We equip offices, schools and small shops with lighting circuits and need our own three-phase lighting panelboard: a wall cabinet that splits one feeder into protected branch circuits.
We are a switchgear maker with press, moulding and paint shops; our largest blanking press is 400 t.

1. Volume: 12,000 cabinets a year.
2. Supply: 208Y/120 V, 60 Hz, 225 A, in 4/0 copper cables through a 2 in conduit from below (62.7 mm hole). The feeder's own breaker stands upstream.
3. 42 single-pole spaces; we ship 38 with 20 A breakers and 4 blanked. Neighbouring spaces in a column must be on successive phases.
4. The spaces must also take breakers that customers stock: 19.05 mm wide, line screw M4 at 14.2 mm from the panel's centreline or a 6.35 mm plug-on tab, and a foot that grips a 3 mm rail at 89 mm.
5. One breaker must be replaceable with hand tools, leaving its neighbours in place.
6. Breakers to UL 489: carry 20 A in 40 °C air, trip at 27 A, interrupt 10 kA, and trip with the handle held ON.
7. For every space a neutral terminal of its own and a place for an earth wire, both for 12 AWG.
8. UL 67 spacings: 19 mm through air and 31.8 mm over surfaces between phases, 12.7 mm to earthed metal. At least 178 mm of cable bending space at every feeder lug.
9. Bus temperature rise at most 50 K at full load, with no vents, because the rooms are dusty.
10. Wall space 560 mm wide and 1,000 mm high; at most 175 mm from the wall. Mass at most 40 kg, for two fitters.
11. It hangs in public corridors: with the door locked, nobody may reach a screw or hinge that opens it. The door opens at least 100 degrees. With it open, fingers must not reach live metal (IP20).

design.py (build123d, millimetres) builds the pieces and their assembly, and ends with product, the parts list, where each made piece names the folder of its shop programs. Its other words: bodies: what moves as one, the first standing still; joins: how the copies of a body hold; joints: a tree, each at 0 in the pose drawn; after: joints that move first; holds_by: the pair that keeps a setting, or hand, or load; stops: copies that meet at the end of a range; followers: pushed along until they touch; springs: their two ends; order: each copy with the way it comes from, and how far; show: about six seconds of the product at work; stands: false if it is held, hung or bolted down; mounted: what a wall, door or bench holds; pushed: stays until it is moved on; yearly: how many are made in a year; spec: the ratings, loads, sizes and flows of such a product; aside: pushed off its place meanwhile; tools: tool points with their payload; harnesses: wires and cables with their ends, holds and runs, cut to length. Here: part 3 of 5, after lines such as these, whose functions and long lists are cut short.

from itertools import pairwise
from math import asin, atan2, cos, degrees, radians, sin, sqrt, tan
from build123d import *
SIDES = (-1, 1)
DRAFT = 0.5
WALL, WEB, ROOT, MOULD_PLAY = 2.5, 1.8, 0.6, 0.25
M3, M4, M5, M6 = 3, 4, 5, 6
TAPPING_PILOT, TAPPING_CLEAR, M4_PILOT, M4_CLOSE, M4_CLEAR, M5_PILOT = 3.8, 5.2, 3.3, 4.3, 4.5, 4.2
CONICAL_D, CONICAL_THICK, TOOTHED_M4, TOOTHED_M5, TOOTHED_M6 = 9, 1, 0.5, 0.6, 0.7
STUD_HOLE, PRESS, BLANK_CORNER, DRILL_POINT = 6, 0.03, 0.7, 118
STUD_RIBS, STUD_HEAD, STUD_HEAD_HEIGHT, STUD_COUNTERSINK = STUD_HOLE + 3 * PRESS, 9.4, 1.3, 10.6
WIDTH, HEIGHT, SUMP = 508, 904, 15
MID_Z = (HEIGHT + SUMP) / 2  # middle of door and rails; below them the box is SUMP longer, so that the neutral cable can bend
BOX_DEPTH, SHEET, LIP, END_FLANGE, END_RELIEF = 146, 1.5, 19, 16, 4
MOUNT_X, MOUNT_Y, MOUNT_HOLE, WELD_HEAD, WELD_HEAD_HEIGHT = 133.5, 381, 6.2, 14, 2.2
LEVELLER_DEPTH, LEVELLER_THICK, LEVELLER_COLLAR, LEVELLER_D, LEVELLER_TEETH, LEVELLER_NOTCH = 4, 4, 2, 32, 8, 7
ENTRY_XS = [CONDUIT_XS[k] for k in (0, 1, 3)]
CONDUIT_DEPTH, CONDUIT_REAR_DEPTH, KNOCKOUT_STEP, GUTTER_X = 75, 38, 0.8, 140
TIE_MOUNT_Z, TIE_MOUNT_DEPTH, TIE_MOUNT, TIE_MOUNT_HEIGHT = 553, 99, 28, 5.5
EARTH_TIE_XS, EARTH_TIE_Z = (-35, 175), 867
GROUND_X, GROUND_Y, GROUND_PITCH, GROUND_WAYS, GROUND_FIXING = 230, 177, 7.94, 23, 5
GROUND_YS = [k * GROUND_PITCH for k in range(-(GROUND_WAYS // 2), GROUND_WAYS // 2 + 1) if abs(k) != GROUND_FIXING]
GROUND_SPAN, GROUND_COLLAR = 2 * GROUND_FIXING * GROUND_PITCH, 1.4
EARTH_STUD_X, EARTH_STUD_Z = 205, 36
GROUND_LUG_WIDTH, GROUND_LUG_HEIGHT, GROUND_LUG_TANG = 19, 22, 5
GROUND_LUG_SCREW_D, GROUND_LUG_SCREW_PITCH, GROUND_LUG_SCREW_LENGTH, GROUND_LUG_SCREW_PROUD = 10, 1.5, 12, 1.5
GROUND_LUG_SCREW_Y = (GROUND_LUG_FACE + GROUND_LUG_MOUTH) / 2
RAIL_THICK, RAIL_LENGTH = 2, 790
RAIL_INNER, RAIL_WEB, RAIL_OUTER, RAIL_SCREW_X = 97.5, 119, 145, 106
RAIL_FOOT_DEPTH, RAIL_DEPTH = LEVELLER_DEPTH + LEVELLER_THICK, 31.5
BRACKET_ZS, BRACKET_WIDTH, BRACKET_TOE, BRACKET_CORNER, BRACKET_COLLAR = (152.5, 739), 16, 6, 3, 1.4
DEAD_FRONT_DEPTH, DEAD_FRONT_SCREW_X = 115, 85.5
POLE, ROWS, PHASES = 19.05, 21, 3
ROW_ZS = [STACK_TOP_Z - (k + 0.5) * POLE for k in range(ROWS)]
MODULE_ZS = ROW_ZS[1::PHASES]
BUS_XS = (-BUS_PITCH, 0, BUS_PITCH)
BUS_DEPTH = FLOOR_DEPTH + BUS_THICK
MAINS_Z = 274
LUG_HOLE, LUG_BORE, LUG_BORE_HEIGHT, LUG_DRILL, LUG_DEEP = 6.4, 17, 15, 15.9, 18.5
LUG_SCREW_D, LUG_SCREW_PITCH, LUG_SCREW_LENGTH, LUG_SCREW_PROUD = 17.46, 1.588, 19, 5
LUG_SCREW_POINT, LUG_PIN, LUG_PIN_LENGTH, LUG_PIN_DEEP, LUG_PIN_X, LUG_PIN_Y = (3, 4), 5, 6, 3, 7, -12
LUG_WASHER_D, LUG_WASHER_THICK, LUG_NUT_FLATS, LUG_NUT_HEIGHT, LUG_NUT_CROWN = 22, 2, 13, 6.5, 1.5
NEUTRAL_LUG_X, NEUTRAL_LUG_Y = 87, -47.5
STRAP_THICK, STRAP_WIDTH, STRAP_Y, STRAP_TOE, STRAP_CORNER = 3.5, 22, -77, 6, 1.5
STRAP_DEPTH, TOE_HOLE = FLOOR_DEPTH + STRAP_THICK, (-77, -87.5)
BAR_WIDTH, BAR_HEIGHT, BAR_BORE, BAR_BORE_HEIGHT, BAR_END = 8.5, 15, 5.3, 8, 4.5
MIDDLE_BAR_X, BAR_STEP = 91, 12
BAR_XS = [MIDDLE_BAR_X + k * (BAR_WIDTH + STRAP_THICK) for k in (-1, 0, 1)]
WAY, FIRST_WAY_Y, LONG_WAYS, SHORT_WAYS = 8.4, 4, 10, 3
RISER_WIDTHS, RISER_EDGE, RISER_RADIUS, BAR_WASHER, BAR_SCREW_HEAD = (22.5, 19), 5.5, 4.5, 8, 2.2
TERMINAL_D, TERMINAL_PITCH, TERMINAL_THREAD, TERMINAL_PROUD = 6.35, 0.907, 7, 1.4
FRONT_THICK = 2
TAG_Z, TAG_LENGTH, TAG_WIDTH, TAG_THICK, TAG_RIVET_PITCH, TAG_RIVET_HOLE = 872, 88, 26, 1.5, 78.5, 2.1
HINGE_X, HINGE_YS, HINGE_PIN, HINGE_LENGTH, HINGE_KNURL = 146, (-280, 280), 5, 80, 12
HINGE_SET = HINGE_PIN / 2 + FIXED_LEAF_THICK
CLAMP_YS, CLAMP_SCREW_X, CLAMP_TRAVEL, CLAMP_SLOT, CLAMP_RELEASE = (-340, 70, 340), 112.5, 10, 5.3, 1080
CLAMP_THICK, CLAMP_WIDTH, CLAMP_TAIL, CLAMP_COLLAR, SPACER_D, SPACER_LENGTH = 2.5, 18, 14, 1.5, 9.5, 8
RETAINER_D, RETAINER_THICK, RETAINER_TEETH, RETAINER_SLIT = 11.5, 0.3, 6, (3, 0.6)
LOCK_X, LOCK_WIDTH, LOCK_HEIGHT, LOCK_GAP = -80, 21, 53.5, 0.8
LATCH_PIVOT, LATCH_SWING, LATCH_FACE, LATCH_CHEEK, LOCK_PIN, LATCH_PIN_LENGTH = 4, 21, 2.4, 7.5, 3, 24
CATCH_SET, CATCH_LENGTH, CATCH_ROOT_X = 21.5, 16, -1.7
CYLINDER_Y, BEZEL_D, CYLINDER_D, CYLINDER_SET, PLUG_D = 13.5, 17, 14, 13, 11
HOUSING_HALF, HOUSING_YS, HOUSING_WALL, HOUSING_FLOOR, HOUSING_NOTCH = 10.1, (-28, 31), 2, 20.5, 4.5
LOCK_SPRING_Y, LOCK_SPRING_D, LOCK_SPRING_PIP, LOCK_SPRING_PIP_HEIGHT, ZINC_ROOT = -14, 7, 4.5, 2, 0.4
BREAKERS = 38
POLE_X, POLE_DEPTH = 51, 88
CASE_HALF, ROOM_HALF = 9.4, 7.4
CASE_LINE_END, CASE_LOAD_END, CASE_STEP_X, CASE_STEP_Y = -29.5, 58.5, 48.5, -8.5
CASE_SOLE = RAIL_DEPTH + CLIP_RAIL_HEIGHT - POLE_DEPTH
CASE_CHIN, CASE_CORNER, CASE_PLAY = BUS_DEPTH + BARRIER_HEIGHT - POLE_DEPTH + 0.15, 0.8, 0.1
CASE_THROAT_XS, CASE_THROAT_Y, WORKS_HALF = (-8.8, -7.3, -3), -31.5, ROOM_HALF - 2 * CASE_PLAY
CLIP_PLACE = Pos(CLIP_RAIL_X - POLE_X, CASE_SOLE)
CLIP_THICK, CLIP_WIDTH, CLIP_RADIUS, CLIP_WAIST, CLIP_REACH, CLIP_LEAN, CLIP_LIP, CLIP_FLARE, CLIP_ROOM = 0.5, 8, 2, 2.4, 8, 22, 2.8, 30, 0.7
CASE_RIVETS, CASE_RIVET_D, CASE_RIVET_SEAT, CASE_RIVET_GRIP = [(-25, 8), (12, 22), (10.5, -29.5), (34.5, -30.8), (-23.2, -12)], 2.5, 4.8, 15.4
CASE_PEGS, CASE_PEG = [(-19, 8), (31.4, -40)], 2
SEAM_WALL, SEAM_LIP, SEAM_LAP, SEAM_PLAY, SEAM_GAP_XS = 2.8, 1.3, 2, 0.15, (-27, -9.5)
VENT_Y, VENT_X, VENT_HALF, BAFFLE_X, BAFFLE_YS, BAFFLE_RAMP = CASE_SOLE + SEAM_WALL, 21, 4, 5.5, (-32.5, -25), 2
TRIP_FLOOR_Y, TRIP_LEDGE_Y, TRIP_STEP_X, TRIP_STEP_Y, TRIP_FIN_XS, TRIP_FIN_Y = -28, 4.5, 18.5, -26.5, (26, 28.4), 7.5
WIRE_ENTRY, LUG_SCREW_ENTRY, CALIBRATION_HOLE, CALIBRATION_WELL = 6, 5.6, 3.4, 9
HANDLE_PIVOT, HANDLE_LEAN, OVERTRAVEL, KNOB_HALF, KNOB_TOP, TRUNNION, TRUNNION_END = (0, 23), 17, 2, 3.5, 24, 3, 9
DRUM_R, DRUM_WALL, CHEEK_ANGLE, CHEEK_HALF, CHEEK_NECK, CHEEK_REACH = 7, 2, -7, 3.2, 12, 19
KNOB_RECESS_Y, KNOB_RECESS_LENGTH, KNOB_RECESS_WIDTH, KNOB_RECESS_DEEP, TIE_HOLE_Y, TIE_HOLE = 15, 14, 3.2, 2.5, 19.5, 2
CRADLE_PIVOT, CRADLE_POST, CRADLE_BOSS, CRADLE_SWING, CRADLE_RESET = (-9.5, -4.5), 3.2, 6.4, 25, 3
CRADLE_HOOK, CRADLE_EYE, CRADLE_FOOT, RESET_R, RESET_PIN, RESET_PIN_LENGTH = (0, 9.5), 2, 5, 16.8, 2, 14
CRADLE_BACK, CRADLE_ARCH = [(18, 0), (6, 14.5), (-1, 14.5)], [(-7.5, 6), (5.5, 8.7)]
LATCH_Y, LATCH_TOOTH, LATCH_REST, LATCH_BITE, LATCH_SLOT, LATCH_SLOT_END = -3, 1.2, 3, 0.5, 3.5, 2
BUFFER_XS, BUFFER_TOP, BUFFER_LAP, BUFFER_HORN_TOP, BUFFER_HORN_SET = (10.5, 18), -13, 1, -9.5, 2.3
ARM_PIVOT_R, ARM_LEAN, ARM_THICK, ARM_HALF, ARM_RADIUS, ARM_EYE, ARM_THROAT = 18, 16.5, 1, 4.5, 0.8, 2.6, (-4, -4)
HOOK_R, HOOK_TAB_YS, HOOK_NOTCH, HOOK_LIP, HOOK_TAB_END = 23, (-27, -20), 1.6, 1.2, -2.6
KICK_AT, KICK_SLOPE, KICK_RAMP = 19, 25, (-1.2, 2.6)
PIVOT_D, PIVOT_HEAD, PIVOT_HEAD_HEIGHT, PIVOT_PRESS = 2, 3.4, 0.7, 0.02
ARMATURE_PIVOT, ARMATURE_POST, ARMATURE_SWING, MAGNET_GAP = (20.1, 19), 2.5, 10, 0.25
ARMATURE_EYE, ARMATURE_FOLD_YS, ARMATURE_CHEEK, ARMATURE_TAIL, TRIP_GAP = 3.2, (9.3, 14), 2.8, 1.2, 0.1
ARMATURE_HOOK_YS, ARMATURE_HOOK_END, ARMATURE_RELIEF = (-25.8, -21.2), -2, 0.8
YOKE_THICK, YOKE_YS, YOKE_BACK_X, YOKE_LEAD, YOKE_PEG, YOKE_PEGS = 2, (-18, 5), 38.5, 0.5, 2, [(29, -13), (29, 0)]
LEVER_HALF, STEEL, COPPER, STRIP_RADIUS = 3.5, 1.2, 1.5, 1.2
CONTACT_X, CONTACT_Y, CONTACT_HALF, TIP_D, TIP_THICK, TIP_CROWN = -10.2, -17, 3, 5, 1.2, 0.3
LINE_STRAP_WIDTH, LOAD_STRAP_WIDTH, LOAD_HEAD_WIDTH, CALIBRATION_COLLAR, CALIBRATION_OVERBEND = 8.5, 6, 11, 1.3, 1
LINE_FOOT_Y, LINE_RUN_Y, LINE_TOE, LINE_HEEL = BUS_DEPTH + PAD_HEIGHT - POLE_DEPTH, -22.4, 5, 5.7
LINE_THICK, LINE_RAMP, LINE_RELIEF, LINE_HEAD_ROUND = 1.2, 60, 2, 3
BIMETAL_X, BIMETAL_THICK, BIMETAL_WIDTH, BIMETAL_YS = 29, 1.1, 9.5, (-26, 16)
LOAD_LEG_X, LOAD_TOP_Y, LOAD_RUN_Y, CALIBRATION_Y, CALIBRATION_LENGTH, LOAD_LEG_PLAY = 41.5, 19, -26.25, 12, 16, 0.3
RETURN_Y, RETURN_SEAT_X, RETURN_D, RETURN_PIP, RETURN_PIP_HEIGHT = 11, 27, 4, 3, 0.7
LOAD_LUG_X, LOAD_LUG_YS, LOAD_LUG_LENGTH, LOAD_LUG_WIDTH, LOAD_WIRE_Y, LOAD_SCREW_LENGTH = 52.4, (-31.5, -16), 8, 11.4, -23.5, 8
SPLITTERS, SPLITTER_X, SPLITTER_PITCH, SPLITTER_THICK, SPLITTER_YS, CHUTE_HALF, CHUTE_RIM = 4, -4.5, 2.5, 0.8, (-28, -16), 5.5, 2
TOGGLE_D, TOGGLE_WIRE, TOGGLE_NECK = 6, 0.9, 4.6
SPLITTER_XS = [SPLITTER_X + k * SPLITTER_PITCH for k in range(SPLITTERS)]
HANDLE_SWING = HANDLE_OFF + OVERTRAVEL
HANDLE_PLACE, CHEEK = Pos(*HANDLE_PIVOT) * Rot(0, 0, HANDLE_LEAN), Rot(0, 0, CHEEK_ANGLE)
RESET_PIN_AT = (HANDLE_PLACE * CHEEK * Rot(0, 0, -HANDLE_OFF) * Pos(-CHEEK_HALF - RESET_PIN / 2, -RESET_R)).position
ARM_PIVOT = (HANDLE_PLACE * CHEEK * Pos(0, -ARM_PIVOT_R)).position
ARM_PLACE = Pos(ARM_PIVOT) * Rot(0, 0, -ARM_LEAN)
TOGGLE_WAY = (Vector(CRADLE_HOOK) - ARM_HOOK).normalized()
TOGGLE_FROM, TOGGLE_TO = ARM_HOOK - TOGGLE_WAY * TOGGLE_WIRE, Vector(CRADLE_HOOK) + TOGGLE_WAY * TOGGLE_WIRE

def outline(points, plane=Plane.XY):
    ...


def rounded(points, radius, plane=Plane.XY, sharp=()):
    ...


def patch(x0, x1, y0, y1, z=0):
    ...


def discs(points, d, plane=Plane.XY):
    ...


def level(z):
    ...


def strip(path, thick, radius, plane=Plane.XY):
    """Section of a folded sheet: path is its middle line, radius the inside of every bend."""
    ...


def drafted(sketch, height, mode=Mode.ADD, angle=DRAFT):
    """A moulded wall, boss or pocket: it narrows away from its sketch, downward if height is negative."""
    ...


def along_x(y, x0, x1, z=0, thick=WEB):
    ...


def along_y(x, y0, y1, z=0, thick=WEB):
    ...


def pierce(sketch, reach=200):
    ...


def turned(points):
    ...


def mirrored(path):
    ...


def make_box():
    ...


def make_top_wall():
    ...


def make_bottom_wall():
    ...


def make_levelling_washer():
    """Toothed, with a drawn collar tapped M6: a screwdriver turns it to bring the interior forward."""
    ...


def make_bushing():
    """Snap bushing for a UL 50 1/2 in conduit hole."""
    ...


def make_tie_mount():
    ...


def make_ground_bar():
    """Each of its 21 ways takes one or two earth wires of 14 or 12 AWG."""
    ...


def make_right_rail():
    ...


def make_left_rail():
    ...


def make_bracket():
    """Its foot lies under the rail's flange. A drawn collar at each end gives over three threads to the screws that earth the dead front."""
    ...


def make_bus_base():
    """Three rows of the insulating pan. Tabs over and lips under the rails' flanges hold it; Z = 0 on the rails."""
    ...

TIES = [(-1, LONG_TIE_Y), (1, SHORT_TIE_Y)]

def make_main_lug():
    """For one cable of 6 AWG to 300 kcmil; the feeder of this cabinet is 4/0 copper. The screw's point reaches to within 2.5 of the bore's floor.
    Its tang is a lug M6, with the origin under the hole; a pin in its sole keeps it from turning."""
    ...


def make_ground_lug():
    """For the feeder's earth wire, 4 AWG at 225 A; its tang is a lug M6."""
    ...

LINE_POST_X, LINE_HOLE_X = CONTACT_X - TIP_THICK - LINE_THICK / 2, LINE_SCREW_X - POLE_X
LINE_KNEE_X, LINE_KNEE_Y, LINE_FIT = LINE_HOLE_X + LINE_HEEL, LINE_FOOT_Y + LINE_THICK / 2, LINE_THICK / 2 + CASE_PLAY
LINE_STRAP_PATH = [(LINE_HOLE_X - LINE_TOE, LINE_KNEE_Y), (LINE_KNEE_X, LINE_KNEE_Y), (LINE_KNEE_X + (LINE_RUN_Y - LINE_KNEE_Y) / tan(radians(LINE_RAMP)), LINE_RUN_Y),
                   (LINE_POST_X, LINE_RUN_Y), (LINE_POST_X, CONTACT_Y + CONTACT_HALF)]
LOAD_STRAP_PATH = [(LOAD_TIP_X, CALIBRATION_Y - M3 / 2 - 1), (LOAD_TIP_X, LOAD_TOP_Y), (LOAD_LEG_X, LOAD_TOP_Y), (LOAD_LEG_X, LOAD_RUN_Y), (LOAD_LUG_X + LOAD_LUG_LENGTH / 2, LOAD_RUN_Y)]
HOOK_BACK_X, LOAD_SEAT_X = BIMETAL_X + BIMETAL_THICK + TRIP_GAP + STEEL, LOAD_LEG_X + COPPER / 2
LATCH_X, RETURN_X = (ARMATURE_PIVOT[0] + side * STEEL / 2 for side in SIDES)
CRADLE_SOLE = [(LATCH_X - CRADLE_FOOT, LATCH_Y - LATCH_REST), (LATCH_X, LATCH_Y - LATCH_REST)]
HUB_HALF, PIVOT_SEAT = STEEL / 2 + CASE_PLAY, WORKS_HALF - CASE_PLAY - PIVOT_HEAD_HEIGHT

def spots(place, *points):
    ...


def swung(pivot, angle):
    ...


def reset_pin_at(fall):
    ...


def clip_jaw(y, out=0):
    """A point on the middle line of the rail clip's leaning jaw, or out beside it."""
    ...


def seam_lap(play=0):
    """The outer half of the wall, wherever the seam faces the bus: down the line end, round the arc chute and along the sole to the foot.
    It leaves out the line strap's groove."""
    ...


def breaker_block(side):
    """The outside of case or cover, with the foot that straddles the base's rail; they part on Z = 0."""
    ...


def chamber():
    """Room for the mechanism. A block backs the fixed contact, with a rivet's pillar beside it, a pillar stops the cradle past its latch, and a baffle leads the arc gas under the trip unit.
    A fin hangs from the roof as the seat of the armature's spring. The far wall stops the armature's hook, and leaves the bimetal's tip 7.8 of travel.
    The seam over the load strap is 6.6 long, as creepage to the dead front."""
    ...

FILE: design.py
def breaker_half(side):
    """What case and cover share: chamber, vent, pivots, and seats for straps, lug, yoke, splitter plates and rail clip."""
    # The lug has less play than the load strap's leg, so that the case takes the pull of the wire
    fit, play, (lug0, lug1), lug_half = COPPER / 2 + LOAD_LEG_PLAY, CASE_PLAY, LOAD_LUG_YS, LOAD_LUG_LENGTH / 2 + CASE_PLAY
    # The slot's ends stop the knob: at ON, and past OFF where the cradle relatches
    slot = [p for x, turn, radii in ((-KNOB_HALF - 0.03, 0, (KNOB_HALF, KNOB_TOP)), (KNOB_HALF + 0.03, -HANDLE_SWING, (KNOB_TOP, KNOB_HALF)))
            for p in spots(HANDLE_PLACE * Rot(0, 0, turn), *[(x, r) for r in radii])]
    floor, (low, high) = side * ROOM_HALF, SPLITTER_YS
    knee, hip = (Vector(corner) for corner in LINE_STRAP_PATH[1:3])
    mitre, roof = Vector(-LINE_FIT * tan(radians(LINE_RAMP / 2)), LINE_FIT), LINE_RUN_Y + LINE_FIT
    line_groove = [knee - mitre, hip - mitre, (LINE_POST_X, LINE_RUN_Y - LINE_FIT), (LINE_POST_X, roof + LINE_RELIEF), (LINE_POST_X - LINE_RELIEF, roof), hip + mitre, knee + mitre]
    # The dovetail holds the rail clip by its shoulders, and stands further off toward the lips, where the jaws spread
    dovetail = mirrored([clip_jaw(-CLIP_REACH, CLIP_THICK / 2 + CLIP_ROOM), clip_jaw(CLIP_THICK + 2 * play, CLIP_THICK / 2)])
    load_groove = [(LOAD_LEG_X - fit, TRIP_LEDGE_Y + 1), (LOAD_LEG_X - fit, LOAD_RUN_Y - fit), (LOAD_LUG_X, LOAD_RUN_Y - fit), (LOAD_LUG_X, LOAD_RUN_Y + WALL),
                   (LOAD_LEG_X + fit, LOAD_RUN_Y + WALL), (LOAD_LEG_X + fit, TRIP_LEDGE_Y + 1)]
    with BuildPart() as part:
        add(breaker_block(side))
        for sketch, deep in ((chamber(), ROOM_HALF),
                             (outline(slot), KNOB_HALF + 2 * play),
                             (outline(line_groove), LINE_STRAP_WIDTH / 2 + 2 * play),
                             (outline(load_groove), LOAD_STRAP_WIDTH / 2 + 2 * play),
                             (patch(LOAD_LUG_X - lug_half, LOAD_LUG_X + lug_half, lug0 - play, lug1 + play), LOAD_LUG_WIDTH / 2 + 2 * play),
                             (CLIP_PLACE * rounded(dovetail, CLIP_RADIUS + CLIP_THICK, sharp=(dovetail[0], dovetail[-1])), CLIP_WIDTH / 2 + 2 * play),
                             (patch(VENT_X - 1, CASE_LOAD_END + 1, VENT_Y, VENT_Y + WALL), VENT_HALF)):
            drafted(sketch, side * deep, Mode.SUBTRACT)
        # The seat of the load strap's head has no draft
        extrude(patch(LOAD_LEG_X, LOAD_SEAT_X, TRIP_LEDGE_Y + MOULD_PLAY, LOAD_TOP_Y), side * (LOAD_HEAD_WIDTH / 2 + 2 * play), mode=Mode.SUBTRACT)
        # The arc chute's cheek holds each plate in a slot of its own
        drafted(patch(SPLITTER_XS[0] - CHUTE_RIM, SPLITTER_XS[-1] + 2 * CHUTE_RIM, low - CHUTE_RIM, high + CHUTE_RIM, floor), side * CHUTE_HALF - floor)
        for x in SPLITTER_XS:
            extrude(along_y(x, low - play, high + play, thick=SPLITTER_THICK + MOULD_PLAY), floor, mode=Mode.SUBTRACT)
        drafted(discs([CRADLE_PIVOT], CRADLE_BOSS, level(floor)), side * HUB_HALF - floor)
        drafted(along_x(CRADLE_PIVOT[1], CASE_LINE_END + 1, CRADLE_PIVOT[0], floor), side * (HUB_HALF + 1) - floor)
        extrude(discs([ARMATURE_PIVOT], ARMATURE_POST, level(floor)), -side * (STEEL + 1))
        extrude(discs(YOKE_PEGS, YOKE_PEG - play, level(floor)), -side * YOKE_THICK)
        drafted(discs([HANDLE_PIVOT], TRUNNION + 2 * play, level(floor)), side * WALL, Mode.SUBTRACT)
        # Half holes: wire, lug screw, calibration screw, the well of its nut, seat of the armature's spring
        extrude(discs([(LOAD_WIRE_Y, 0)], WIRE_ENTRY, Plane.YZ.offset(LOAD_LUG_X)), LOAD_LUG_LENGTH, mode=Mode.SUBTRACT)
        extrude(discs([(LOAD_LUG_X, 0)], LUG_SCREW_ENTRY, Plane.XZ.offset(-lug1)), lug1 - CASE_STEP_Y - 1, mode=Mode.SUBTRACT)
        extrude(discs([(CALIBRATION_Y, 0)], CALIBRATION_HOLE, Plane.YZ.offset(LOAD_LEG_X)), 2 * WALL, mode=Mode.SUBTRACT)
        extrude(discs([(CALIBRATION_Y, 0)], CALIBRATION_WELL, Plane.YZ.offset(LOAD_SEAT_X + WALL)), 2 * WALL, mode=Mode.SUBTRACT)
        extrude(discs([(RETURN_Y, 0)], RETURN_D + 4 * play, Plane.YZ.offset(RETURN_SEAT_X)), -WALL, mode=Mode.SUBTRACT)
        drafted(discs(CASE_RIVETS, CASE_RIVET_D + 0.25), side * CASE_HALF, Mode.SUBTRACT)
    return part.part


def make_breaker_case():
    """Its post carries the cradle; two pegs locate the cover, and a rebate takes its lip."""
    with BuildPart() as part:
        add(breaker_half(-1))
        extrude(seam_lap(SEAM_PLAY), -SEAM_LAP - CASE_PLAY, mode=Mode.SUBTRACT)
        extrude(discs([CRADLE_PIVOT], CRADLE_POST, level(-HUB_HALF)), CRADLE_POST - 2 * CASE_PLAY)
        drafted(discs(CASE_PEGS, CASE_PEG), CASE_PEG, angle=2)
    return part.part


def make_breaker_cover():
    """A socket takes the end of the cradle's post. A solid buffer stands on the floor: its side stops the open arm, its step the tripped cradle.
    A horn, set back to clear the toggle spring, carries that side on past the place of the arm's heel at reset.
    Its lip laps the seam, so that arc gas leaves only by the vent."""
    (x0, x1), (heel, toe), base = BUFFER_XS, spots(swung(CRADLE_PIVOT, -CRADLE_SWING), *CRADLE_SOLE), TRIP_STEP_Y + MOULD_PLAY
    step = [heel + (toe - heel) * (x1 - heel.X) / (toe.X - heel.X), heel, (x0, heel.Y - WALL)]
    with BuildPart() as part:
        add(breaker_half(1))
        extrude(discs([CRADLE_PIVOT], CRADLE_POST + CASE_PLAY), CRADLE_POST - HUB_HALF, mode=Mode.SUBTRACT)
        drafted(patch(x0, x1, TRIP_STEP_Y - 1, BUFFER_TOP, ROOM_HALF), HUB_HALF + BUFFER_LAP - ROOM_HALF)
        drafted(patch(x0, x1, TRIP_STEP_Y - 1, BUFFER_HORN_TOP, ROOM_HALF), BUFFER_HORN_SET - ROOM_HALF)
        drafted(outline([(x0, TRIP_STEP_Y - 1), (x1, TRIP_STEP_Y - 1), *step], level(ROOM_HALF)), -HUB_HALF - BUFFER_LAP - ROOM_HALF)
        extrude(patch(x0 - 1, x1 + 1, CASE_SOLE, base), -ROOM_HALF, mode=Mode.SUBTRACT)
        drafted(discs(CASE_PEGS, CASE_PEG + CASE_PLAY), WALL, Mode.SUBTRACT, 2)
        extrude(seam_lap(), -SEAM_LAP)
    return part.part


def handle_hollow(reach):
    """The room for arm, spring and cradle, in the drum and between the cheeks; it widens away from the knob, to reach."""
    inside, wide = DRUM_R - DRUM_WALL, DRUM_R + DRUM_WALL / 2
    taper = [(y, ARM_HALF + CASE_PLAY - (ARM_PIVOT_R - 2 * ARM_EYE + y) * tan(radians(DRAFT))) for y in (-reach, DRUM_R)]
    with BuildPart() as part:
        with BuildSketch():
            Circle(inside)
            add(patch(-wide, wide, -reach, 0))
        extrude(amount=ROOM_HALF, both=True)
        extrude(outline(taper + [(y, -z) for y, z in reversed(taper)], Plane.YZ), 2 * wide, both=True, mode=Mode.INTERSECT)
    return part.part


def make_breaker_handle():
    """Knob on a hollow drum with two trunnions. Its two cheeks carry the arm, and at OFF lie against the cradle's reset pin."""
    pivot, end = spots(CHEEK, (0, -ARM_PIVOT_R), (0, -CHEEK_REACH - CHEEK_HALF))
    front, back = ([(side * DRUM_R, 0), *spots(CHEEK, (side * CHEEK_HALF, -CHEEK_NECK), (side * CHEEK_HALF, -CHEEK_REACH))] for side in SIDES)
    with BuildPart() as part:
        with BuildSketch(mode=Mode.PRIVATE) as body:
            with BuildLine():
                Polyline(*front)
                ThreePointArc(front[-1], end, back[-1])
                Polyline(*reversed(back))
                ThreePointArc(back[0], (0, DRUM_R), front[0])
            make_face()
        with BuildSketch(mode=Mode.PRIVATE) as knob:
            Polygon(*mirrored([(KNOB_HALF, 0), (KNOB_HALF, KNOB_TOP)]), align=None)
            fillet(knob.vertices().group_by(Axis.Y)[-1], 1.5)
        for side in SIDES:
            drafted(body.sketch, side * WORKS_HALF)
            drafted(knob.sketch, side * KNOB_HALF)
            extrude(discs([(0, 0)], TRUNNION), side * TRUNNION_END)
            extrude(discs([pivot], PIVOT_HEAD + 2 * CASE_PLAY, level(side * PIVOT_SEAT)), side * WALL, mode=Mode.SUBTRACT)
            # The knob is cored from both sides; its hole takes a handle tie
            with BuildSketch(level(side * KNOB_HALF), mode=Mode.PRIVATE) as recess:
                with Locations((0, KNOB_RECESS_Y)):
                    SlotOverall(KNOB_RECESS_LENGTH, KNOB_RECESS_WIDTH, rotation=90)
            drafted(recess.sketch, -side * KNOB_RECESS_DEEP, Mode.SUBTRACT, 2)
        add(handle_hollow(2 * CHEEK_REACH), mode=Mode.SUBTRACT)
        pierce(discs([(0, TIE_HOLE_Y)], TIE_HOLE))
        pierce(discs([pivot], PIVOT_D - PIVOT_PRESS))
    return part.part


def tab(x, root, z, end, y0, y1, thick, radius=STRIP_RADIUS):
    """Folded square from a plate whose middle lies at z; the plate is on its side root."""
    with BuildPart() as part:
        extrude(strip([(x + root * (radius + thick), z), (x, z), (x, end)], thick, radius, Plane.XZ.offset(-y0)), y0 - y1)
    return part.part


def cradle(stock):
    """Flat arch in the spring's plane. Its ground tooth bears on the armature with 8 N; the shoulder under the tooth sets the bite."""
    tip, pivot = LATCH_X + LATCH_BITE, Vector(CRADLE_PIVOT)
    ledge, limb = [(LATCH_X, LATCH_Y - stock), (tip, LATCH_Y - stock)], [RESET_PIN_AT + Vector(0, LEVER_HALF), RESET_PIN_AT]
    with BuildPart() as part:
        with BuildSketch():
            add(rounded([*limb, *CRADLE_ARCH, (CRADLE_SOLE[0][0], LATCH_Y), *CRADLE_SOLE, *ledge, (tip, LATCH_Y + LATCH_TOOTH), *CRADLE_BACK], BLANK_CORNER, sharp=ledge + limb))
            SlotCenterPoint((pivot + RESET_PIN_AT) / 2, RESET_PIN_AT, 2 * LEVER_HALF)
        extrude(amount=STEEL / 2, both=True)
        pierce(discs([CRADLE_PIVOT], CRADLE_POST + 2 * CASE_PLAY))
        pierce(discs([RESET_PIN_AT], RESET_PIN))
        pierce(discs([Vector(CRADLE_HOOK) + TOGGLE_WAY * CRADLE_EYE / 2], CRADLE_EYE))
    return part.part


def make_cradle():
    return cradle(stock=0)


def make_contact_arm():
    """Channel of half-hard strip astride the spring, which hooks under its tab; its web presses the tip on with 5.3 N.
    Stuck tips are forced apart: toward OFF the legs bear on the cradle's bosses, and in a trip the reset pin strikes the legs' noses."""
    mid, bend, (heel, top) = ARM_HALF - ARM_THICK / 2, ARM_RADIUS + ARM_THICK / 2, HOOK_TAB_YS
    web, low, high, seat = CONTACT_X + TIP_THICK + ARM_THICK / 2, CONTACT_Y - CONTACT_HALF, CONTACT_Y + CONTACT_HALF, 0.15 - HOOK_R
    toe, crest = spots(Pos(reset_pin_at(KICK_AT)) * Rot(0, 0, KICK_SLOPE), *[(x, -RESET_PIN / 2) for x in KICK_RAMP])
    root, eye, fold = [(web + bend, high), (web + bend, low)], spots(ARM_PLACE, (ARM_EYE, 0), (0, ARM_EYE)), spots(ARM_PLACE, (-bend, heel), (-bend, top + ARM_THICK))
    front = [*eye, crest, toe, *spots(ARM_PLACE, ARM_THROAT), *root]
    notch = [(heel - 1, HOOK_NOTCH / 2), (seat, HOOK_NOTCH / 2), (seat, -HOOK_NOTCH / 2), (seat - HOOK_LIP, -HOOK_NOTCH / 2), (seat - HOOK_LIP, -ARM_HALF), (heel - 1, -ARM_HALF)]
    with BuildPart() as part:
        # The leg that takes the pigtail is the wider one
        for side, back in zip(SIDES, ([fold[0], *spots(ARM_PLACE, (ARM_EYE, top))], fold)):
            with BuildSketch(level(side * mid)):
                with Locations(ARM_PIVOT):
                    Circle(ARM_EYE)
                add(rounded(front + back, BLANK_CORNER, sharp=[*root, *eye, fold[0]]))
            extrude(amount=ARM_THICK / 2, both=True)
            add(tab(web, 1, side * mid, 0, low, high, ARM_THICK, ARM_RADIUS))
        with BuildPart(mode=Mode.PRIVATE) as hook:
            add(tab(0, -1, mid, HOOK_TAB_END, heel, top, ARM_THICK, ARM_RADIUS))
            pierce(rounded(notch, BLANK_CORNER, Plane.YZ, notch[3:]))
        add(ARM_PLACE * hook.part)
        pierce(discs([ARM_PIVOT], PIVOT_D + 0.15))
    return part.part


PIVOT_END = ARM_HALF - ARM_THICK - 2 * CASE_PLAY
PIVOT_PROFILE = [(0, PIVOT_END), (PIVOT_D / 2 - 0.15, PIVOT_END), (PIVOT_D / 2, PIVOT_END + 0.15), (PIVOT_D / 2, PIVOT_SEAT), (PIVOT_HEAD / 2, PIVOT_SEAT),
                 (PIVOT_HEAD / 2, PIVOT_SEAT + PIVOT_HEAD_HEIGHT - 0.2), (PIVOT_HEAD / 2 - 0.2, PIVOT_SEAT + PIVOT_HEAD_HEIGHT), (0, PIVOT_SEAT + PIVOT_HEAD_HEIGHT)]


def make_arm_pivot():
    """Pressed through a cheek of the handle into a leg of the arm; the breaker's wall backs its head."""
    with BuildPart() as part:
        turned(PIVOT_PROFILE)
    return part.part


def make_contact_tip():
    """Crowned, so that the pair rolls as the arm rocks."""
    rim = (TIP_D / 2, TIP_THICK - TIP_CROWN)
    with BuildPart() as part:
        with BuildSketch(Plane.XZ):
            with BuildLine():
                Polyline((0, TIP_THICK), (0, 0), (TIP_D / 2, 0), rim)
                TangentArc((0, TIP_THICK), rim, tangent=(1, 0))
            make_face()
        revolve(axis=Axis.Z)
    return part.part


def make_line_strap():
    """It enters the case from below, so that the barrier's walls stand between all its bare metal and the next phase."""
    with BuildPart() as part:
        extrude(strip(LINE_STRAP_PATH, LINE_THICK, STRIP_RADIUS), LINE_STRAP_WIDTH / 2, both=True)
        fillet(part.edges().filter_by(Axis.Y).group_by(Axis.X)[0], LINE_THICK)
        # The round head keeps 6 of air to the cradle, which is on the load side
        fillet(part.edges().filter_by(Axis.X).group_by(Axis.Y)[-1], LINE_HEAD_ROUND)
        pierce(discs([(LINE_HOLE_X, 0)], M4_CLOSE, Plane.XZ))
    return part.part


def make_load_strap():
    """Its wide head carries the bimetal; the M3 screw in its collar spreads the head and so sets the trip current.
    A nut on that screw, outside the case, locks it and clamps the head to its seat with 500 N. The narrow leg flexes with the lug."""
    neck, back = TRIP_LEDGE_Y + 0.5, Plane.YZ.offset(LOAD_LEG_X + COPPER / 2)
    with BuildPart() as part:
        extrude(strip(LOAD_STRAP_PATH, COPPER, STRIP_RADIUS), LOAD_HEAD_WIDTH / 2, both=True)
        for side in SIDES:
            edge, beyond = side * LOAD_STRAP_WIDTH / 2, side * LOAD_HEAD_WIDTH
            pierce(rounded([(neck, edge), (neck, beyond), (CASE_SOLE, beyond), (CASE_SOLE, edge)], BLANK_CORNER, Plane.YZ))
        extrude(discs([(CALIBRATION_Y, 0)], M3 + COPPER, back), -COPPER - CALIBRATION_COLLAR)
        pierce(discs([(CALIBRATION_Y, 0)], M3, back), 2 * COPPER)
    return part.part


def make_bimetal():
    """Strip of 0.7 microhm metre that deflects 20 millionths a kelvin, toward the armature's hook. Its tip moves 0.8 at 20 A (1.1 in air of 40 C)
    and 1.4 at 27 A, and frees the latch at 1.25. A fault of 10 kA heats it by 320 K; the armature gives way to all of those 7.3 with 1.2 N."""
    with BuildPart() as part:
        extrude(patch(BIMETAL_X, BIMETAL_X + BIMETAL_THICK, *BIMETAL_YS), BIMETAL_WIDTH / 2, both=True)
    return part.part


def make_magnet_yoke():
    """Steel channel round the bimetal, on pegs of case and cover. From about 330 A it draws the armature in between its legs.
    Their edges slope, so that their upper corners always overlap the armature and lead it in."""
    (low, high), face, back, leg = YOKE_YS, RETURN_X - YOKE_LEAD, YOKE_BACK_X - YOKE_THICK / 2, WORKS_HALF - YOKE_THICK / 2
    with BuildPart() as part:
        extrude(strip([(face, -leg), (back, -leg), (back, leg), (face, leg)], YOKE_THICK, YOKE_THICK / 2, Plane.XZ.offset(-low)), low - high)
        pierce(outline([(face, high), (face, low), (RETURN_X, low)]))
        pierce(discs(YOKE_PEGS, YOKE_PEG))
    return part.part


def armature(stock):
    """It hangs by an eye on each side. The lower edge of its slot is the latch, which is free at 1.3 degrees; its hook lies behind the bimetal's tip.
    Its web passes between the yoke's legs, so that it can follow a hot bimetal far beyond that. A half-sheared pip holds its spring."""
    (x, y), mid, bend, eye = ARMATURE_PIVOT, WORKS_HALF - STEEL / 2, STRIP_RADIUS + STEEL / 2, ARMATURE_EYE
    hook, (fold, top), (y0, y1), (low, high) = HOOK_BACK_X - STEEL / 2, ARMATURE_FOLD_YS, YOKE_YS, ARMATURE_HOOK_YS
    neck, heel, rim = [(x, y + eye), (x, y - eye)], (x + bend, fold), x + bend + ARMATURE_CHEEK
    flat, crook, wide, tail, ledge, lintel = mid - bend, mid - 2 * CASE_PLAY, WORKS_HALF - YOKE_THICK - MAGNET_GAP, ARMATURE_TAIL, LATCH_Y + stock, LATCH_Y + LATCH_SLOT
    web = [(low, -tail), (y0, -tail), (y0, -wide), (ledge, -wide), (ledge, LATCH_SLOT_END), (lintel, LATCH_SLOT_END), (lintel, -wide), (y1, -wide), (y1, -flat), (top, -flat),
           (top, flat), (y1, flat), (y1, wide), (y0, wide), (y0, crook - bend), (low, crook - bend)]
    with BuildPart() as part:
        extrude(outline(web, Plane.YZ.offset(x)), STEEL / 2, both=True)
        for side in SIDES:
            with BuildSketch(level(side * mid)):
                with Locations(ARMATURE_PIVOT):
                    Circle(eye)
                add(rounded([*neck, (x + bend, y - eye), heel, (rim - ARMATURE_RELIEF, fold), (rim, top), (rim, y), (x + bend, y + eye)], BLANK_CORNER, sharp=[*neck, heel]))
            extrude(amount=STEEL / 2, both=True)
            add(tab(x, 1, side * mid, 0, fold, top, STEEL))
        extrude(strip([(x, 0), (x, crook), (hook, crook), (hook, ARMATURE_HOOK_END)], STEEL, STRIP_RADIUS, Plane.XZ.offset(-low)), low - high)
        for face, mode in ((RETURN_X, Mode.ADD), (LATCH_X, Mode.SUBTRACT)):
            extrude(discs([(RETURN_Y, 0)], RETURN_PIP, Plane.YZ.offset(face)), RETURN_PIP_HEIGHT, mode=mode)
        pierce(discs([ARMATURE_PIVOT], ARMATURE_POST + 2 * CASE_PLAY))
    return part.part


def make_armature():
    return armature(stock=0)


def make_splitter_plate():
    """The arm swings through the notches of four such plates, which draw the arc in and cut it into five."""
    (low, high), edge = SPLITTER_YS, ROOM_HALF - CASE_PLAY
    with BuildPart() as part:
        extrude(rounded(mirrored([(edge, low), (edge, high), (CHUTE_HALF, high), (CHUTE_HALF, BAFFLE_YS[1])]), ROOT), SPLITTER_THICK / 2, both=True)
    return part.part


def make_rail_clip():
    """Spring jaws, shown free: the base's rail spreads them. Their shoulders lie in the case's dovetail; the origin is on the rail's crown."""
    lip = (CLIP_WAIST / 2 + CLIP_LIP * tan(radians(CLIP_FLARE)), -CLIP_REACH - CLIP_LIP)
    with BuildPart() as part:
        extrude(strip(mirrored([lip, clip_jaw(-CLIP_REACH), clip_jaw(CLIP_THICK / 2)]), CLIP_THICK, CLIP_RADIUS), CLIP_WIDTH / 2, both=True)
    return part.part


def cut_corners(y0, y1, half, corner):
    upper = [(y1, half - corner), (y1 - corner, half), (y0 + corner, half), (y0, half - corner)]
    return upper + [(y, -z) for y, z in reversed(upper)]


LOAD_LUG_SECTION = cut_corners(*LOAD_LUG_YS, LOAD_LUG_WIDTH / 2, 0.6)
LOAD_LUG_WINDOW = cut_corners(LOAD_RUN_Y - COPPER / 2, LOAD_WIRE_Y + 2.5, LOAD_STRAP_WIDTH / 2 + 0.2, 0.2)

def make_load_lug():
    """Extruded box lug for 14 to 8 AWG: its M5 screw presses the wire on the load strap. Floor and sides bear the 4 kN of 4 N m."""
    middle = Plane.YZ.offset(LOAD_LUG_X)
    with BuildPart() as part:
        extrude(outline(LOAD_LUG_SECTION, middle), LOAD_LUG_LENGTH / 2, both=True)
        pierce(outline(LOAD_LUG_WINDOW, middle))
        extrude(discs([(LOAD_LUG_X, 0)], M5, Plane.XZ.offset(-LOAD_WIRE_Y)), LOAD_WIRE_Y - LOAD_LUG_YS[1], mode=Mode.SUBTRACT)
    return part.part


# Springs, as tubes of their fitted length

def ring(outer, bore, length):
    with BuildPart() as part:
        with BuildSketch():
            Circle(outer / 2)
            Circle(bore / 2, mode=Mode.SUBTRACT)
        extrude(amount=length)
    return part.part


def spring(wire, outer, coils, free, fitted, ends="closed"):
    return {"wire": wire, "outer": outer, "active_coils": coils, "free_length": free, "fitted_length": round(fitted, 2), "ends": ends}


SPRINGS = {"Toggle spring": spring(TOGGLE_WIRE, TOGGLE_D, 11.75, 20.7, (TOGGLE_TO - TOGGLE_FROM).length, "hooks"),
           "Armature spring": spring(0.4, RETURN_D, 5, 10.6, RETURN_SEAT_X - RETURN_X),
           "Latch spring": spring(0.7, LOCK_SPRING_D, 10, 24.5, HOUSING_FLOOR),
           "Clamp spring": spring(0.8, 11.6, 3, 15, SPACER_LENGTH)}


def coil(name):
    size = SPRINGS[name]
    return ring(size["outer"], size["outer"] - 2 * size["wire"], size["fitted_length"])


def make_toggle_spring():
    """Its loops are crossed: one lies in the notch of the arm's tab, the other in the cradle's eye. It pulls with 32 N at ON."""
    length, bore = SPRINGS["Toggle spring"]["fitted_length"], TOGGLE_D - 2 * TOGGLE_WIRE
    with BuildPart() as part:
        with Locations((0, 0, TOGGLE_NECK)):
            add(ring(TOGGLE_D, bore, length - 2 * TOGGLE_NECK))
        for plane, z in ((Plane.XZ, TOGGLE_D / 2), (Plane.YZ, length - TOGGLE_D / 2)):
            with BuildSketch(plane):
                with Locations((0, z)):
                    Circle(TOGGLE_D / 2)
                    Circle(bore / 2, mode=Mode.SUBTRACT)
            extrude(amount=TOGGLE_WIRE / 4, both=True)
    return part.part


def make_armature_spring():
    """It presses with 4.7 N, and so pushes the loaded latch home with 37 N mm against 23 of friction and offset."""
    return coil("Armature spring")


def make_latch_spring():
    return coil("Latch spring")


def make_clamp_spring():
    return coil("Clamp spring")


# Standard parts

def socket(across, depth):
    with BuildSketch() as sketch:
        RegularPolygon(across / 2, 6, major_radius=False)
    extrude(sketch.sketch, -depth, mode=Mode.SUBTRACT)


def cross_recess(across):
    with BuildSketch() as sketch:
        Rectangle(across, 0.24 * across)
        Rectangle(0.24 * across, across)
    return sketch.sketch


def six_lobe_recess(across):
    with BuildSketch() as sketch:
        Circle(across / 2)
        with PolarLocations(0.54 * across, 6):
            Circle(0.18 * across, mode=Mode.SUBTRACT)
    return sketch.sketch


def pan_screw(d, length, head, high, point, recess=cross_recess):
    """point: length and end radius of the tip's cone."""
    with BuildPart() as part:
        with BuildSketch(Plane.XZ):
            with BuildLine():
                Polyline((0.3 * head, high), (0, high), (0, -length), (point[1], -length), (d / 2, point[0] - length), (d / 2, 0), (head / 2, 0), (head / 2, 0.45 * high))
                SagittaArc((0.3 * head, high), (head / 2, 0.45 * high), 0.03 * head)
            make_face()
        revolve(axis=Axis.Z)
        extrude(level(high) * recess(head / 2), -0.6 * high, mode=Mode.SUBTRACT)
    return part.part


def machine_screw(d, length):
    head, high = {M4: (8, 3.1), M5: (9.5, 3.7)}[d]
    return pan_screw(d, length, head, high, (0.12 * d, 0.38 * d))


def six_lobe_screw(length, high=3.1):
    return pan_screw(M4, length, 7, high, (0.5, 1.5), six_lobe_recess)


def washer_screw(length, washer=CONICAL_D, high=3.1):
    """M4 with a captive conical washer; the origin is under the washer."""
    with BuildPart() as part:
        extrude(discs([(0, 0)], washer), CONICAL_THICK)
        with Locations((0, 0, CONICAL_THICK)):
            add(six_lobe_screw(length, high))
    return part.part


def toothed_washer(outer, bore, thick, teeth):
    with BuildPart() as part:
        with BuildSketch():
            Circle(outer / 2)
            Circle(bore / 2, mode=Mode.SUBTRACT)
            with PolarLocations(outer / 2, teeth):
                Rectangle((outer - bore) / 2, thick, mode=Mode.SUBTRACT)
        extrude(amount=thick)
    return part.part


def tapping_screw(d, length):
    return pan_screw(d, length, 1.9 * d, 0.83 * d, (0.8 * d, 0.1 * d))


def set_screw(d, length, across, point=None):
    """point: length and end radius of the tip's cone, if it is more than a chamfer."""
    (tip, end), edge = point or (0.12 * d, 0.38 * d), 0.06 * d
    with BuildPart() as part:
        turned([(0, 0), (d / 2 - edge, 0), (d / 2, -edge), (d / 2, tip - length), (end, -length), (0, -length)])
        socket(across, 0.39 * length)
    return part.part


def nut(d, across, high):
    corner, bevel = across / 2 / cos(radians(30)) + 0.01, 0.062 * across
    with BuildPart() as part:
        turned([(d / 2, 0), (across / 2 - 0.05, 0), (corner, bevel), (corner, high - bevel), (across / 2 - 0.05, high), (d / 2, high)])
        with BuildSketch():
            RegularPolygon(across / 2, 6, major_radius=False)
        extrude(amount=high, mode=Mode.INTERSECT)
    return part.part


def stud(d, length):
    with BuildPart() as part:
        extrude(discs([(0, 0)], d), length)
        chamfer(part.edges().sort_by(Axis.Z)[-1], 0.1 * d)
    return part.part


def dowel(d, length):
    with BuildPart() as part:
        extrude(discs([(0, 0)], d), length)
        chamfer(part.edges().filter_by(GeomType.CIRCLE), 0.1 * d)
    return part.part


def rivet(d, grip):
    head, high = 0.875 * d, 0.6 * d
    with BuildPart() as part:
        with BuildSketch(Plane.XZ):
            with BuildLine():
                Polyline((head, 0), (d / 2, 0), (d / 2, -grip), (head, -grip))
                TangentArc((0, high), (head, 0), tangent=(1, 0))
                TangentArc((0, -grip - high), (head, -grip), tangent=(1, 0))
                Line((0, high), (0, -grip - high))
            make_face()
        revolve(axis=Axis.Z)
    return part.part


def make_terminal_screw():
    """1/4-28 with a cone point; its head has a slot and a square recess."""
    r, head, high = TERMINAL_D / 2, 3.7, 3
    with BuildPart() as part:
        turned([(0, high), (head - 0.9, high), (head, high - 0.8), (head, 0), (r, 0), (r, -TERMINAL_THREAD),
                (2.2, -TERMINAL_THREAD), (1.5, -TERMINAL_THREAD - 2), (0, -TERMINAL_THREAD - 2)])
        with BuildSketch(level(high)):
            Rectangle(2 * head + 1, 1.2)
            Rectangle(2.8, 2.8, rotation=45)
        extrude(amount=-1.6, mode=Mode.SUBTRACT)
    return part.part


def make_lug_screw():
    return set_screw(LUG_SCREW_D, LUG_SCREW_LENGTH, 9.5, LUG_SCREW_POINT)


def make_lug_washer():
    """Conical, as drawn down on the lug's tang."""
    bore, rim, thick = LUG_HOLE / 2, LUG_WASHER_D / 2, LUG_WASHER_THICK
    with BuildPart() as part:
        turned([(bore, 0), (rim, 0), (rim, thick - 0.6), (LUG_NUT_FLATS / 2, thick), (bore, thick)])
    return part.part


def make_lug_nut():
    with BuildPart() as part:
        add(nut(M6, LUG_NUT_FLATS, LUG_NUT_HEIGHT - LUG_NUT_CROWN))
        add(ring(LUG_NUT_FLATS - 2, M6, LUG_NUT_HEIGHT))
    return part.part


def make_bonding_washer():
    return toothed_washer(8, M4_CLOSE, TOOTHED_M4, 8)


def make_stud_lock_washer():
    return toothed_washer(11, LUG_HOLE, TOOTHED_M6, 8)


def make_clamp_washer():
    return toothed_washer(10, CLAMP_SLOT, TOOTHED_M5, 8)


def make_clamp_spacer():
    return ring(SPACER_D, CLAMP_SLOT, SPACER_LENGTH)


def make_screw_retainer():
    """Its teeth grip a clamp screw's tip, so that the bar can't drop into the live box."""
    with BuildPart() as part:
        with BuildSketch():
            Circle(RETAINER_D / 2)
            Circle(M5 / 2, mode=Mode.SUBTRACT)
            with PolarLocations(M5 / 2, RETAINER_TEETH):
                Rectangle(*RETAINER_SLIT, mode=Mode.SUBTRACT)
        extrude(amount=-RETAINER_THICK)
    return part.part


def make_mounting_nut():
    return nut(M6, 10, 5.2)


def make_lock_nut():
    high, crown = 3.2, 5
    with BuildPart() as part:
        add(nut(M4, 7, high))
        turned([(M4 / 2, high), (3.3, high), (2.8, crown), (M4 / 2, crown)])
    return part.part


def make_mounting_stud():
    """Its head is projection welded to the box's back: the weld carries the interior both ways, and earths it."""
    with BuildPart() as part:
        add(stud(M6, 20))
        extrude(discs([(0, 0)], WELD_HEAD), -WELD_HEAD_HEIGHT)
    return part.part


def make_earth_stud():
    """Pressed in from behind: its head takes the nut's pull, its ribbed neck the torque."""
    with BuildPart() as part:
        add(stud(M6, 16))
        extrude(discs([(0, 0)], STUD_RIBS), SHEET - 0.1)
        extrude(discs([(0, 0)], STUD_HEAD), -STUD_HEAD_HEIGHT)
    return part.part


def make_lug_stud():
    """Its countersunk head lies flush with the bar's back, and its ribbed neck is pressed in."""
    head, neck, top = STUD_COUNTERSINK / 2, STUD_RIBS / 2, STRAP_THICK - 0.1
    with BuildPart() as part:
        add(stud(M6, 25))
        turned([(0, 0), (head, 0), (neck, head - neck), (neck, top), (0, top)])
    return part.part


def make_lug_pin():
    with BuildPart() as part:
        add(dowel(LUG_PIN + 3 * PRESS, LUG_PIN_LENGTH))
        pierce(discs([(0, 0)], 0.6 * LUG_PIN))
        pierce(along_y(0, 0, LUG_PIN, thick=0.4))
    return part.part


def make_lock_stud():
    with BuildPart() as part:
        add(stud(M4, 8))
        extrude(discs([(0, 0)], 5.5), 0.8)
    return part.part


def make_rail_screw():
    return tapping_screw(4.8, 13)


def make_bracket_screw():
    return machine_screw(M5, 12)


def make_bus_screw():
    return tapping_screw(4.8, 16)


def make_ground_screw():
    return machine_screw(M4, 20)


def make_dead_front_screw():
    return machine_screw(M4, 6)


def make_ground_lug_screw():
    return set_screw(GROUND_LUG_SCREW_D, GROUND_LUG_SCREW_LENGTH, 5)


def make_connector_screw():
    return washer_screw(10)


def make_line_screw():
    return washer_screw(8)


def make_cam_screw():
    return machine_screw(M4, 6)


def make_clamp_screw():
    return machine_screw(M5, 20)


def make_riser_screw():
    return washer_screw(14, BAR_WASHER, BAR_SCREW_HEAD)


def make_inner_bar_screw():
    return washer_screw(20, BAR_WASHER, BAR_SCREW_HEAD)


def make_load_screw():
    return set_screw(M5, LOAD_SCREW_LENGTH, 2.5)


def make_calibration_screw():
    return set_screw(M3, CALIBRATION_LENGTH, 1.5)


def make_calibration_nut():
    """It is sealed with lacquer after calibration, and the rating label covers its well."""
    return nut(M3, 5.5, 2.4)


def make_latch_pin():
    return dowel(LOCK_PIN, LATCH_PIN_LENGTH)


def make_catch_pin():
    return dowel(LOCK_PIN, CATCH_LENGTH)


def make_reset_pin():
    """The ridges beside the grooves in its middle third bite in the cradle."""
    with BuildPart() as part:
        add(dowel(RESET_PIN, RESET_PIN_LENGTH))
        extrude(discs([(0, 0)], RESET_PIN + 3 * PRESS, level(RESET_PIN_LENGTH / 3)), RESET_PIN_LENGTH / 3)
    return part.part


def make_tag_rivet():
    return rivet(2, FRONT_THICK + TAG_THICK)


def make_case_rivet():
    return rivet(CASE_RIVET_D, CASE_RIVET_GRIP)


# Places

def at(x, z, depth, turn=0):
    """Stands a piece up in the cabinet."""
    return Pos(x, -depth, z) * Rot(90, 0, 0) * Rot(0, 0, turn)


def facing(side):
    return 0 if side > 0 else 180


def point(place, *local):
    return [round(v, 3) for v in (place * Pos(*local)).position]


def way(place, *local):
    return [round(a - b, 3) for a, b in zip(point(place, *local), point(place, 0, 0, 0))]


SPACES = [(side, z) for z in ROW_ZS for side in SIDES]  # circuit 1 at the top left, 2 at the top right
POLES = [Pos(side * POLE_X, -POLE_DEPTH, z) * (Rot(180, 0, 0) if side > 0 else Rot(0, 0, 180)) for side, z in SPACES[:BREAKERS]]
MOUNTS = [(side * MOUNT_X, MID_Z + end * MOUNT_Y) for side in SIDES for end in SIDES]
STUD_SEATS = [*[(x, z, RAIL_FOOT_DEPTH + RAIL_THICK) for x, z in MOUNTS], (EARTH_STUD_X, EARTH_STUD_Z, SHEET + GROUND_LUG_TANG)]
BRACKETS = [(side, z) for z in BRACKET_ZS for side in SIDES]
TAPS = [(BUS_XS[k % PHASES], z) for k, z in enumerate(ROW_ZS)]
LUGS = [(x, MAINS_Z, BUS_DEPTH) for x in BUS_XS] + [(NEUTRAL_LUG_X, MAINS_Z + NEUTRAL_LUG_Y, STRAP_DEPTH)]
BAR_DEPTHS = [STRAP_DEPTH + k * BAR_STEP for k in range(len(BAR_XS))]
BAR_Z, GROUND_Z = MAINS_Z + FIRST_WAY_Y, MID_Z + GROUND_Y
NEUTRAL_WAYS = [(side * x, BAR_Z - k * WAY, depth) for side, count in ((-1, LONG_WAYS), (1, SHORT_WAYS)) for x, depth in zip(BAR_XS, BAR_DEPTHS) for k in range(count)]
NEUTRAL_WAYS += [(BAR_XS[-1], BAR_Z - (SHORT_WAYS + 1 + k) * WAY, BAR_DEPTHS[-1]) for k in range(SHORT_WAYS)]
GROUND_LUG = at(EARTH_STUD_X, EARTH_STUD_Z, SHEET, -90)  # its mouth faces the feeder's entry
GROUND_TERMINALS = [(GROUND_X, GROUND_Z + y, SHEET) for y in GROUND_YS]
GROUND_FIXINGS = [(GROUND_X, GROUND_Z + end * GROUND_SPAN / 2, SHEET + BAR_HEIGHT) for end in SIDES]
DEAD_FRONT_FIXINGS = [(side * DEAD_FRONT_SCREW_X, z, DEAD_FRONT_DEPTH + SHEET) for side, z in BRACKETS]
RISER_FIXINGS = [at(side * (BAR_XS[k] + out * BAR_WIDTH / 2), MAINS_Z + y, BAR_DEPTHS[k] + BAR_BORE_HEIGHT, facing(side * out)) for k, out in enumerate(SIDES, 1) for side, y in TIES]
CLAMPS = [(side, MID_Z + y) for side in SIDES for y in CLAMP_YS]
HINGES = [at(HINGE_X, MID_Z + y, BOX_DEPTH - HINGE_SET) for y in HINGE_YS]
FRONT, LOCK, KEY = at(0, MID_Z, BOX_DEPTH), at(LOCK_X, MID_Z, BOX_DEPTH), at(LOCK_X, MID_Z + CYLINDER_Y, BOX_DEPTH)
ALONG_X, AGAINST_X, ALONG_Y = Rot(0, 90, 0), Rot(0, -90, 0), Rot(-90, 0, 0)
TIE_MOUNTS = [Pos(SHEET - WIDTH / 2, -TIE_MOUNT_DEPTH, TIE_MOUNT_Z) * ALONG_X, *[at(x, EARTH_TIE_Z, SHEET) for x in EARTH_TIE_XS]]

if __name__ == "__main__":
    def copies(piece, places):
        return [place * piece for place in places]

    def in_breakers(piece, *places):
        return copies(piece, [pole * place for pole in POLES for place in places or [Location()]])

    rail_screw, bracket_screw, contact_tip, main_lug = make_rail_screw(), make_bracket_screw(), make_contact_tip(), make_main_lug()
    assembly = Compound(children=[
        at(0, MID_Z, 0) * make_box(),  # Box-1
        at(0, HEIGHT, 0, 180) * make_top_wall(),  # Top wall-1
        at(0, 0, 0) * make_bottom_wall(),  # Bottom wall-1
        *copies(make_mounting_stud(), [at(x, z, 0) for x, z in MOUNTS]),  # Mounting stud
        *copies(make_levelling_washer(), [at(x, z, LEVELLER_DEPTH) for x, z in MOUNTS]),  # Levelling washer
        at(EARTH_STUD_X, EARTH_STUD_Z, 0) * make_earth_stud(),  # Earth stud-1
        GROUND_LUG * make_ground_lug(),  # Ground lug-1
        GROUND_LUG * Pos(0, GROUND_LUG_SCREW_Y, GROUND_LUG_HEIGHT + GROUND_LUG_SCREW_PROUD) * make_ground_lug_screw(),  # Ground lug screw-1
        *copies(make_stud_lock_washer(), [at(*seat) for seat in STUD_SEATS]),  # Stud lock washer
        *copies(make_mounting_nut(), [at(x, z, depth + TOOTHED_M6) for x, z, depth in STUD_SEATS]),  # Mounting nut
        *copies(make_bushing(), [Pos(x, -CONDUIT_DEPTH, HEIGHT) for x in ENTRY_XS]),  # Bushing
        *copies(make_tie_mount(), TIE_MOUNTS),  # Tie mount
        at(GROUND_X, GROUND_Z, SHEET) * make_ground_bar(),  # Ground bar-1
        *copies(make_bonding_washer(), [at(*seat) for seat in GROUND_FIXINGS + DEAD_FRONT_FIXINGS]),  # Bonding washer
        *copies(make_ground_screw(), [at(x, z, depth + TOOTHED_M4) for x, z, depth in GROUND_FIXINGS]),  # Ground screw

        at(0, MID_Z, RAIL_DEPTH) * make_left_rail(),  # Left rail-1
        at(0, MID_Z, RAIL_DEPTH) * make_right_rail(),  # Right rail-1
        *copies(make_bracket(), [at(0, z, RAIL_DEPTH, facing(side)) for side, z in BRACKETS]),  # Bracket
        *copies(bracket_screw, [at(side * RAIL_SCREW_X, BRACKET_ZS[0], RAIL_DEPTH) for side in SIDES]),  # Bracket screw
        *copies(bracket_screw, [at(side * RAIL_SCREW_X, BRACKET_ZS[1], RAIL_DEPTH) for side in SIDES]),  # Top bracket screw
        *copies(make_bus_base(), [at(0, z, RAIL_DEPTH) for z in MODULE_ZS]),  # Bus base
